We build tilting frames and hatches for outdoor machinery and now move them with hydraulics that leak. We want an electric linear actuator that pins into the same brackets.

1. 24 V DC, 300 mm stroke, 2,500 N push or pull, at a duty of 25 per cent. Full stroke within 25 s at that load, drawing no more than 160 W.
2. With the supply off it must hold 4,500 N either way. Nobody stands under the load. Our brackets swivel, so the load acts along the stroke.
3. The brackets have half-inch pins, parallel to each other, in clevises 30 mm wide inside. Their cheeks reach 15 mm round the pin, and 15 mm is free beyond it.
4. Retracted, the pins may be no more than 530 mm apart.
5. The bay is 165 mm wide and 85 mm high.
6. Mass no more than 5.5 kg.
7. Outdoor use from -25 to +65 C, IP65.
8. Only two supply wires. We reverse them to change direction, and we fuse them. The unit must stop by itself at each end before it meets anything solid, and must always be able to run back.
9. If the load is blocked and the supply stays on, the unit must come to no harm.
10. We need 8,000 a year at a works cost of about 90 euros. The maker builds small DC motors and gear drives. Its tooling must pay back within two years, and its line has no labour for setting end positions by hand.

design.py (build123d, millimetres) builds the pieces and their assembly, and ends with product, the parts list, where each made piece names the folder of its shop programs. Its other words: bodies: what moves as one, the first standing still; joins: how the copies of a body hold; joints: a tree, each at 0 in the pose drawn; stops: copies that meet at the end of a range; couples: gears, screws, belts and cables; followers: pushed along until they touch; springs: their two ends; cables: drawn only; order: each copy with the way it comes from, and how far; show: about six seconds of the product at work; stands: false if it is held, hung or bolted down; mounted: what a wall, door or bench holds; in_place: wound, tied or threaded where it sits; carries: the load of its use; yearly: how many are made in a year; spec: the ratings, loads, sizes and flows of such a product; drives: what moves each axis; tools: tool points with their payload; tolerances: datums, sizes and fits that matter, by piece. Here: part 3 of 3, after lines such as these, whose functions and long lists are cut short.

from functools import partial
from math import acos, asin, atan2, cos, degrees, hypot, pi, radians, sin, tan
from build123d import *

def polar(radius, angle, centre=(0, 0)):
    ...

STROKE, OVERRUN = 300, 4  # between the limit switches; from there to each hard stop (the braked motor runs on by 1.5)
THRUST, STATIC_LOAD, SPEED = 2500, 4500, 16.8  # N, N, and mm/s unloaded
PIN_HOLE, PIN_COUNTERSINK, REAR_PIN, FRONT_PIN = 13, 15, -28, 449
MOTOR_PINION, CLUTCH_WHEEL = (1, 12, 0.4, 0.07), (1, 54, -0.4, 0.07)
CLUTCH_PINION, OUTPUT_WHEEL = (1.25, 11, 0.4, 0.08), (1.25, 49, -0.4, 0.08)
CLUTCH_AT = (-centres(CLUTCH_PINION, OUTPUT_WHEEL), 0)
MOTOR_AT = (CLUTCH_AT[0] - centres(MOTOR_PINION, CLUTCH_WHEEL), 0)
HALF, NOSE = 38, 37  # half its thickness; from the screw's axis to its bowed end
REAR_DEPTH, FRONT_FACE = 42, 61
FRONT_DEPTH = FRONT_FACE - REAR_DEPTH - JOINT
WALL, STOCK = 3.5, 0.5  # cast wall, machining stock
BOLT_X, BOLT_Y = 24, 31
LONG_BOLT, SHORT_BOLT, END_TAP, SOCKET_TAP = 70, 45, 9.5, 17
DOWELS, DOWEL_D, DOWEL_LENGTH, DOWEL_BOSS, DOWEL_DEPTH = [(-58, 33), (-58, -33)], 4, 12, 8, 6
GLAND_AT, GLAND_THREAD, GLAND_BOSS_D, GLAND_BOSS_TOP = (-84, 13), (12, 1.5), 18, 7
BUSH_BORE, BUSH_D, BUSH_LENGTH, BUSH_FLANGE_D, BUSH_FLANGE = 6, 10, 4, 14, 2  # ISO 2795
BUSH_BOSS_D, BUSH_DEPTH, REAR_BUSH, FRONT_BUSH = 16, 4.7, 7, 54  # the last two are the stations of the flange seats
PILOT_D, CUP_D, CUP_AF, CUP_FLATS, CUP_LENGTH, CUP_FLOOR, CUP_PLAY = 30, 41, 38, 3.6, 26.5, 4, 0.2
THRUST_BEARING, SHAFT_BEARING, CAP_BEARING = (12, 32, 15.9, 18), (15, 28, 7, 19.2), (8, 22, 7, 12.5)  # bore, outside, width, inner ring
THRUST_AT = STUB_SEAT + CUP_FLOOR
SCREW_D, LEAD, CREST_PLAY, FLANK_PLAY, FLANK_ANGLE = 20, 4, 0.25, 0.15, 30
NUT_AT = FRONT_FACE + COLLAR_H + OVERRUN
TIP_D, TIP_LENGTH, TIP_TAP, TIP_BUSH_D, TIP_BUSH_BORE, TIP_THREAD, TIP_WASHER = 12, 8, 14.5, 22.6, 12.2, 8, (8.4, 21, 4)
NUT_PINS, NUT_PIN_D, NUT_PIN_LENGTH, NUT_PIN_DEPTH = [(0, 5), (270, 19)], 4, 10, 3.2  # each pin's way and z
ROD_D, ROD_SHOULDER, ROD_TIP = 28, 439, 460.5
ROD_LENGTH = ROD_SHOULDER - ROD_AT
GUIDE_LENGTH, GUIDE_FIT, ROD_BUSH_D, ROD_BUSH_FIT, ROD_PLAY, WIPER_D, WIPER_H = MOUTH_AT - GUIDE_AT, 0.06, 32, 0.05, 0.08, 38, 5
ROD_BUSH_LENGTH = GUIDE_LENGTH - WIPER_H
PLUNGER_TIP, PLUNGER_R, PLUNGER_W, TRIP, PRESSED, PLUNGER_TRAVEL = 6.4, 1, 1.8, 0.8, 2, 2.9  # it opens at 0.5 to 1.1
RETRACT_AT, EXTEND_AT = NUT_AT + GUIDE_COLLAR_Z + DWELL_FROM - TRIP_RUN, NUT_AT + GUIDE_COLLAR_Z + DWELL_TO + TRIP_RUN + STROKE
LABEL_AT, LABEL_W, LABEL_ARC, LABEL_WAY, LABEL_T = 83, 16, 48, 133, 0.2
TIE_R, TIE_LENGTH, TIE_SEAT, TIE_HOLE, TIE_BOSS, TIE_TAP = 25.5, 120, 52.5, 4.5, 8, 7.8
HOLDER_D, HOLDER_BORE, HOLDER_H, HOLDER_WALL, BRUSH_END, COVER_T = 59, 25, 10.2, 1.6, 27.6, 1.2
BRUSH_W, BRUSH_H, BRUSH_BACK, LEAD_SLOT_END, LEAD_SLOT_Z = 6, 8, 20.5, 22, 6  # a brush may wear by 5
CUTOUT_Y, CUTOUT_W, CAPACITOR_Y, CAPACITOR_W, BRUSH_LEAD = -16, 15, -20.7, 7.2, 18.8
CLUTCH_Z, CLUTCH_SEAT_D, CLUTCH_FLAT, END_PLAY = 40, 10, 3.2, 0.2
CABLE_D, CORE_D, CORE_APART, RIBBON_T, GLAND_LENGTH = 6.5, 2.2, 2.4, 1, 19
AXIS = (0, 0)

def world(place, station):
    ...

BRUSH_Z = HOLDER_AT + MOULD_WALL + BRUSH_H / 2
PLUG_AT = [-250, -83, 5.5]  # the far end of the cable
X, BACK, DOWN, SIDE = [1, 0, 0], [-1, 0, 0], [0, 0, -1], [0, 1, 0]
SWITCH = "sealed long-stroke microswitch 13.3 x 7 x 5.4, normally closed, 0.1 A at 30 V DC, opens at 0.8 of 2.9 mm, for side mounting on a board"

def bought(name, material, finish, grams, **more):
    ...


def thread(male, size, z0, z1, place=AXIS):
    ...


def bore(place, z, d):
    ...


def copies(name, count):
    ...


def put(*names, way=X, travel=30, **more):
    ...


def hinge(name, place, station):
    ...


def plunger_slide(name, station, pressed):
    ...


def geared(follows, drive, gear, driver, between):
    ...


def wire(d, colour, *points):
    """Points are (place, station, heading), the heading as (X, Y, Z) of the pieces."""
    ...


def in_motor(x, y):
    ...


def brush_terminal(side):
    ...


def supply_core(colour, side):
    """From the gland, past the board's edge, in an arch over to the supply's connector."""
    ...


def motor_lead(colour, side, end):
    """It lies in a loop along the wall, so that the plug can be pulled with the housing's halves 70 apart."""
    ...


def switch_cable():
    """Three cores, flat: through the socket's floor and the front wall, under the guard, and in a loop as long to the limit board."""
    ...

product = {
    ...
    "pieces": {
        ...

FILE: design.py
        "Long bolt": {"bought": f"ISO4762 M5x{LONG_BOLT}", "finish": "blackened steel"},
        "Short bolt": {"bought": f"ISO4762 M5x{SHORT_BOLT}", "finish": "blackened steel"},
        "Tie bolt": bought(f"through-bolt M4 x {TIE_LENGTH}, socket head, 8.8", "steel", "zinc steel", 13, threads=[thread(True, (4, 0.7), -TIE_LENGTH, 20 - TIE_LENGTH)]),
        "Tip screw": {"bought": f"ISO4762 M{TIP_THREAD}x16"},
        "Tip washer": bought("heavy washer DIN 7349 M8, 8.4 x 21 x 4", "steel", "zinc steel", 9.1),
        "Cross screw": {"bought": "ISO7045 M4x10", "finish": "stainless steel"},
        "Bonded washer": bought("bonded sealing washer M4, 4.5 x 7 x 1, stainless with an NBR lip", "stainless steel", "stainless steel", 0.2),
        "Holder screw": {"bought": "ISO7045 M3x16"},
        "Board screw": {"bought": "ISO7045 M3x6"},
        "Guard screw": {"bought": "ISO7045 M3x5"},
        "Dowel": {"bought": f"ISO2338 {DOWEL_D}x{DOWEL_LENGTH}"},
        "Collar pin": bought("spring pin ISO 8752 4 x 10", "spring steel", "blackened steel", 0.6),
        "Can pin": bought("spring pin ISO 8752 2 x 4, stainless", "stainless steel", "stainless steel", 0.06),
        "Can seal": {"bought": "ORING 58x1.5"},
        "Tube seal": {"bought": "ORING 50x1.5"},
        "Stub seal": {"bought": "ORING 30x1.5"},
        "Rod bush": bought("wrapped plain bearing 28 x 32 x 12, PTFE on a steel back", "steel", "dark grey steel", 17),
        "Wiper": bought("double-lip rod wiper 28 x 38 x 5, polyurethane in a steel case", "TPU", "black rubber", 7),  # its steel case isn't drawn apart
        "Vent": bought("self-adhesive membrane vent 19 mm, oil-repellent ePTFE on a polyester backing, IP67, 2 l/min at 70 mbar", "PET", "white plastic", 0.05),
        "Grommet": bought("cable grommet, bore 4.8, for a 7 mm hole, NBR", "rubber NBR", "black rubber", 0.2),
        "Cable gland": bought("cable gland M12 x 1.5, nickel-plated brass, IP68, 3 to 6.5 mm", "brass", "nickel", 14, threads=[thread(True, GLAND_THREAD, 0, -6)]),  # its O-ring and insert aren't drawn
        "Limit switch": bought(SWITCH, "PBT", "black plastic", 0.7),
        "Switch plunger": bought(SWITCH, "PBT", "red plastic", 0.05),
        "Relay": bought("sealed power relay L90S, 24 V coil 37 mA, changeover 30 A at 28 V DC, 80 A inrush", "PBT", "black plastic", 26),
        "Board socket": bought("connector XT60-F, 2-pin, 30 A, 60 A peak", "PA6", "yellow plastic", 3.5),
        "Board plug": bought("connector XT60-M, 2-pin, 30 A, 60 A peak", "PA6", "yellow plastic", 3.5),
        "Strip socket": bought("header JST SM03B-GHS-TB, 3-pin, side entry", "PA6", "white plastic", 0.15),
        "Signal socket": bought("header JST BM03B-GHS-TBT, 3-pin, top entry", "PA6", "white plastic", 0.15),
        "Signal plug": bought("plug JST GHR-03V-S with crimp contacts, 3-pin, 1 A", "PBT", "white plastic", 0.1),
        "Supply plug": bought("sealed 2-pin plug, 25 A, IP67", "PA6", "black plastic", 7),
        "Rating label": bought("self-adhesive rating label 16 x 27, polyester", "PET", "white plastic", 0.1),
    },
    "bodies": {
        "frame": ["Front housing-1"],
        "rod": ["Drive nut-1", "Guide collar-1", *copies("Collar pin", 2), "Extension tube-1", "Rod end-1"],
        "screw": ["Lead screw-1", "Output wheel-1", "Sleeve-1", "Bearing nut-1", "Thrust bearing inner-1", "Shaft bearing inner-1", "Tip bush-1", "Tip washer-1", "Tip screw-1"],
        # Wheel and friction washers turn with the shaft only up to the 1.75 N m that the nut is set to, and then slip
        "clutch": ["Clutch shaft-1", "Clutch wheel-1", *copies("Clutch plate", 2), *copies("Friction washer", 2), *copies("Disc spring", 2), "Clutch nut-1"],
        "rotor": ["Motor shaft-1", "Armature-1", "Commutator-1", "Winding-1", "Shaft bearing inner-2", "Cap bearing inner-1"],
        "retract switch": ["Switch plunger-1"],
        "extend switch": ["Switch plunger-2"],
    },
    "joins": [
        *[[pin, "Front housing-1", "press"] for pin in [*copies("Dowel", 2), "Bush-1", "Can pin-1"]],
        ["Bush-2", "Rear housing-1", "press"],
        ["Vent-1", "Rear housing-1", "glue"],
        ["Rod guide-1", "Cover tube-1", "press"],  # with sealant
        *[[piece, "Rod guide-1", "press"] for piece in ("Rod bush-1", "Wiper-1")],
        ["Thrust bearing inner-1", "Lead screw-1", "press"],
        ["Shaft bearing inner-1", "Lead screw-1", "press"],
        *[[pin, "Drive nut-1", "press"] for pin in copies("Collar pin", 2)],
        *[[ring, "Motor shaft-1", "press"] for ring in ("Armature-1", "Commutator-1", "Shaft bearing inner-2", "Cap bearing inner-1")],
        ["Winding-1", "Armature-1", "tie"],
        ["Winding-1", "Commutator-1", "weld"],  # fused under the hooks
        *[[piece, "Motor can-1", "glue"] for piece in [*copies("Stator magnet", 2), "Rating label-1"]],
        *[[piece, "Brush holder-1", "glue"] for piece in ("Thermal cut-out-1", "Motor capacitor-1")],
        *[[piece, "Limit board-1", "solder"] for piece in ("Relay-1", "Board plug-1", "Board socket-2", "Signal socket-1")],
        *[[piece, "Switch strip-1", "solder"] for piece in [*copies("Limit switch", 2), "Strip socket-1"]],
        # The plugs hold by their contacts, the small ones also by a latch, and come off by hand
        *[[f"Board plug-{k}", f"Board socket-{k}", "press"] for k in (1, 2)],
        *[[plug, socket, "press"] for plug, socket in zip(copies("Signal plug", 2), ("Strip socket-1", "Signal socket-1"))],
        # Thread lock, on the threads that turn, take the screw's torque or lie over gears and rotor; at the rod end it also seals
        *[[a, b, "glue"] for a, b in (("Bearing nut-1", "Lead screw-1"), ("Tip screw-1", "Lead screw-1"), ("Clutch nut-1", "Clutch shaft-1"), ("Extension tube-1", "Drive nut-1"),
                                      ("Rod end-1", "Extension tube-1"), ("Seat ring-1", "Rear stub-1"), ("Stub nut-1", "Rear stub-1"), ("Cross screw-1", "Tube socket-1"))],
        *[[screw, "Front housing-1", "glue"] for screw in copies("Holder screw", 2) + copies("Guard screw", 2)],
    ],
    "joints": [
        # The range ends at the hard stops; in use the switches end it at 0 and STROKE
        {"name": "stroke", "type": "slide", "on": "frame", "moves": "rod", "at": world(AXIS, NUT_AT), "axis": X, "range": [-OVERRUN, STROKE + OVERRUN]},
        hinge("screw", AXIS, THRUST_AT + THRUST_BEARING[2] / 2),
        hinge("clutch", CLUTCH_AT, CLUTCH_Z),
        hinge("rotor", MOTOR_AT, FRONT_FACE),
        plunger_slide("retract switch", RETRACT_AT, TRIP),
        plunger_slide("extend switch", EXTEND_AT, 0),
    ],
    "stops": [
        {"joint": "stroke", "at": -OVERRUN, "between": ["Drive nut-1", "Lead screw-1"]},
        {"joint": "stroke", "at": STROKE + OVERRUN, "between": ["Drive nut-1", "Tip bush-1"]},
    ],
    "couples": [
        {"follows": "screw", "drive": "stroke", "ratio": -360 / LEAD, "between": ["Lead screw-1", "Drive nut-1"]},
        geared("clutch", "screw", CLUTCH_PINION, OUTPUT_WHEEL, ["Clutch shaft-1", "Output wheel-1"]),
        geared("rotor", "clutch", MOTOR_PINION, CLUTCH_WHEEL, ["Motor shaft-1", "Clutch wheel-1"]),
    ],
    "followers": [
        {"joint": "retract switch", "between": ["Switch plunger-1", "Guide collar-1"], "toward": -1},
        {"joint": "extend switch", "between": ["Switch plunger-2", "Guide collar-1"], "toward": -1},
    ],
    # Screw, nut, key and gears run in NLGI 2 lithium EP grease. 0.32 N m x 20.05 x 0.9 turns the screw with 5.8 N m; the rated thrust takes 4.2 at a friction of 0.11, and 5.6 at 0.17.
    # The lead angle is 4.05 degrees, so the screw locks from a friction of 0.07; the gears' drag and the shorted motor add to that.
    # The peak is the thrust at which the clutch slips, to which its nut is set
    "drives": [{"joint": "stroke", "by": ["Stator magnet-1", "Armature-1"], "rated": THRUST, "peak": STATIC_LOAD, "speed": SPEED, "brake": False}],
    "tools": [{"on": "Rod end-1", "at": world(AXIS, FRONT_PIN), "payload_kg": round(THRUST / 9.81)}],  # the thrust, along the axis only: the rod takes no side load
    "carries": [{"on": ["Rod end-1"], "newtons": THRUST, "way": BACK}],
    "springs": [{"copy": f"Brush spring-{k + 1}", "from": ["frame", world(polar(BRUSH_BACK, a, MOTOR_AT), BRUSH_Z)], "to": ["frame", world(polar(BRUSH_END, a, MOTOR_AT), BRUSH_Z)]} for k, a in enumerate((0, 180))],

    # One rail: 24 V DC from the machine, 6.6 A at rated thrust, 10.5 A when the clutch slips, and a surge of 47 A that halves in 30 ms. It is fused, reversed and cut by the stop button outside.
    # Red: supply plug, J1, relay K1, J2, motor protector, brush 1. Black: brush 2, J2, J1, supply plug. Both are 1.5 mm2. The protector ends a blocked run in 30 s, by when the clutch is 55 K warmer.
    # The limit switches carry only the relay's coil, 37 mA, through J3 and the flat cable; diodes choose the switch that lies ahead, so that the rod can always back away.
    # Released by a switch, a broken core or a dead supply, the relay shorts the motor through 0.56 ohm (22 A at most). There is no holding brake, encoder or fan.
    "cables": [
        {"d": CABLE_D, "finish": "black rubber", "through": [["frame", PLUG_AT, X], ["frame", [-178, -91.5, CABLE_D / 2], X], ["frame", [-120, -88.5, 12], [1, 0.06, 0.28]], ["frame", [-60, -85, 34], [1, 0.04, 0.45]],
                                                             ["frame", world(GLAND_AT, 2 - GLAND_LENGTH), X], ["frame", world(GLAND_AT, 5), X]]},
        supply_core("black plastic", -1), supply_core("red plastic", 1), switch_cable(),
        motor_lead("black plastic", -1, brush_terminal(-1)),
        motor_lead("red plastic", 1, (in_motor(-CUTOUT_W / 2, CUTOUT_Y), BRUSH_Z + 1, (1, 0, 0))),
        wire(CORE_D, "red plastic", (in_motor(CUTOUT_W / 2, CUTOUT_Y), BRUSH_Z + 1, (1, 0, 0)), brush_terminal(1)),
        *[wire(0.6, "copper", (in_motor(side * CAPACITOR_W / 2, CAPACITOR_Y), BRUSH_Z + 2.5, (side, 0, 0)), (in_motor(side * 15, -12), BRUSH_Z + 3, (side, 2, 0)), brush_terminal(side)) for side in (1, -1)],
    ],
    "order": [
        # Before the collar goes on, a jig with a pin through the rod end's hole drills the nut: so that hole stands parallel to the stub's, wherever the two threads have ended
        {"group": "spindle", "steps": [
            put("Lead screw-1"), put("Drive nut-1", travel=STROKE + 45, lead=LEAD, at=world(AXIS, NUT_AT)), put("Tip bush-1"), put("Tip washer-1"), put("Tip screw-1"), put("Extension tube-1", travel=STROKE + 40), put("Rod end-1"),
            put("Guide collar-1", way=BACK, travel=105), *[put(pin, way=[0, *polar(1, way)]) for pin, (way, _) in zip(copies("Collar pin", 2), NUT_PINS)], put("Shaft bearing inner-1", "Shaft bearing outer-1", way=BACK, travel=70)]},
        {"group": "strip", "steps": [put("Switch strip-1"), *[put(f"Limit switch-{k}", f"Switch plunger-{k}", way=DOWN) for k in (1, 2)], put("Strip socket-1", way=DOWN), put("Signal plug-1", way=BACK)]},
        {"group": "guide", "steps": [put("Rod guide-1"), put("Rod bush-1", way=BACK), put("Wiper-1")]},
        # The lobe rides over the rear switch's plunger as the spindle goes in
        {"group": "column", "steps": [put("Cover tube-1"), put("@guide"), put("@strip", way=BACK, travel=STROKE + 50), put("@spindle", way=BACK, travel=STROKE + 110, aside={"Switch plunger-1": [0, PRESSED - TRIP + 0.1, 0]})]},
        {"group": "clutch", "steps": [put("Clutch shaft-1"), *[put(name, way=BACK, travel=45) for name in (
            "Clutch plate-1", "Friction washer-1", "Clutch wheel-1", "Friction washer-2", "Clutch plate-2", "Disc spring-1", "Disc spring-2", "Clutch nut-1")]]},
        {"group": "brushes", "steps": [put("Brush holder-1"), put(*copies("Carbon brush", 2)), put(*copies("Brush spring", 2)), put("Thermal cut-out-1", "Motor capacitor-1"), put("Brush cover-1")]},
        # The bare stack is pressed on; the wound rotor is varnished, skimmed and balanced. The brushes are loaded round a 23 mm sleeve, and slide from it onto the commutator
        {"group": "rotor", "steps": [put("Motor shaft-1"), put("Commutator-1", travel=120), put("Armature-1", travel=95), {"put": ["Winding-1"], "in_place": "wound"}, put("Cap bearing inner-1", "Cap bearing outer-1"),
                                     put("@brushes", way=BACK, travel=55), put("Shaft bearing inner-2", "Shaft bearing outer-2", way=BACK, travel=35)]},
        {"group": "stator", "steps": [put("Motor can-1"), put(*copies("Stator magnet", 2), travel=90), put("Rating label-1", way=[0, *polar(1, LABEL_WAY)])]},
        {"group": "cap", "steps": [put("Motor cap-1"), put("Can seal-2", way=BACK), put("Wave washer-1", way=BACK)]},
        {"group": "board", "steps": [put("Limit board-1"), put("Signal socket-1"), put("Relay-1", "Board plug-1", "Board socket-2")]},
        # The leads pass gland and grommet before they get their plugs; those of motor and switches go on only as the housing is closed
        {"group": "rear", "steps": [put("Rear housing-1"), put("Bush-2", "Stub seal-1", travel=50), {"put": ["Vent-1"], "path": [[0, 0, 5], [45, 0, 0]]}, put("@board", travel=50), put(*copies("Board screw", 3), travel=50),
                                    put("Cable gland-1", way=BACK), put("Board socket-1", "Board plug-2", "Signal plug-2", travel=40)]},
        put("Front housing-1"), put("Bush-1", *copies("Dowel", 2), way=BACK), put("Socket gasket-1", "Can seal-1", "Grommet-1", "Can pin-1"), put(*copies("Seam stop", 9)[5:]), put("Tube socket-1"), put("Tube seal-1"),
        put("@column", travel=100), *[put(name, way=[0, -1, 0], travel=14) for name in ("Bonded washer-1", "Cross screw-1")],
        put("Cable guard-1", way=BACK, travel=65), put(*copies("Guard screw", 2), way=BACK), put("Output wheel-1", way=BACK, travel=65), put("@clutch", way=BACK, travel=65),
        put("@rotor", travel=60), put(*copies("Holder screw", 2), travel=115), put("@stator", travel=125), put("@cap"), put(*copies("Tie bolt", 2), way=BACK, travel=140),
        put("Sleeve-1", way=BACK, travel=50), put("Seat ring-1", way=BACK, travel=40), put("Thrust bearing inner-1", "Thrust bearing outer-1", way=BACK), put("Bearing nut-1", way=BACK), put("Rear stub-1", way=BACK, travel=35),
        put("Housing gasket-1", way=BACK, travel=90), put(*copies("Seam stop", 5), way=BACK, travel=90), put("@rear", way=BACK, travel=95), put(*copies("Long bolt", 4), "Short bolt-1", way=BACK, travel=80), put("Stub nut-1", way=BACK, travel=45),
        put("Supply plug-1", way=BACK),
    ],
    "show": [{"move": {"stroke": STROKE}, "seconds": 3, "steady": True}, {"move": {"stroke": STROKE}, "seconds": 0.4}, {"move": {"stroke": 0}, "seconds": 3, "steady": True}],
    "stands": False,
    "mounted": ["Rear stub-1"],  # it hangs between two pins, the other in the rod end
    "spec": {"grams": 5000, "volts": 24, "watts": 160, "ip": 65, "celsius": [-25, 65], "use": "outdoor",
             "loads": [{"on": "Rod end-1", "newtons": STATIC_LOAD, "way": way, "at": world(AXIS, FRONT_PIN)} for way in (X, BACK)]},
    "tolerances": {
        "Front housing": {"general": "ISO 2768-mK", "datums": [[BOLT_X / 2, HALF - 2, -FRONT_DEPTH], [SHAFT_BEARING[1] / 2, 0, -WALL]],
                          "features": [bore(AXIS, -WALL, SHAFT_BEARING[1]), bore(MOTOR_AT, -WALL, SHAFT_BEARING[1]), bore(CLUTCH_AT, FRONT_BUSH + 3 - FRONT_FACE, BUSH_D)]},
        "Rear housing": {"general": "ISO 2768-mK", "datums": [[BOLT_X / 2, HALF - 2, REAR_DEPTH], [PILOT_D / 2, 0, -2]], "features": [bore(AXIS, -2, PILOT_D), bore(CLUTCH_AT, REAR_BUSH - 3, BUSH_D)]},
        "Rear stub": {"general": "ISO 2768-mK", "features": [bore(AXIS, CUP_FLOOR + 8, THRUST_BEARING[1])]},
        "Rod guide": {"general": "ISO 2768-mK", "features": [bore(AXIS, ROD_BUSH_LENGTH / 2, ROD_BUSH_D)]},
        "Motor cap": {"general": "ISO 2768-mK", "features": [bore(AXIS, 0, CAP_BEARING[1])]},
        "Extension tube": {"general": "ISO 2768-mK", "features": [{"at": [ROD_D / 2, 0, ROD_LENGTH / 2], "size": "h9", "ra": 0.4}]},
    },
}
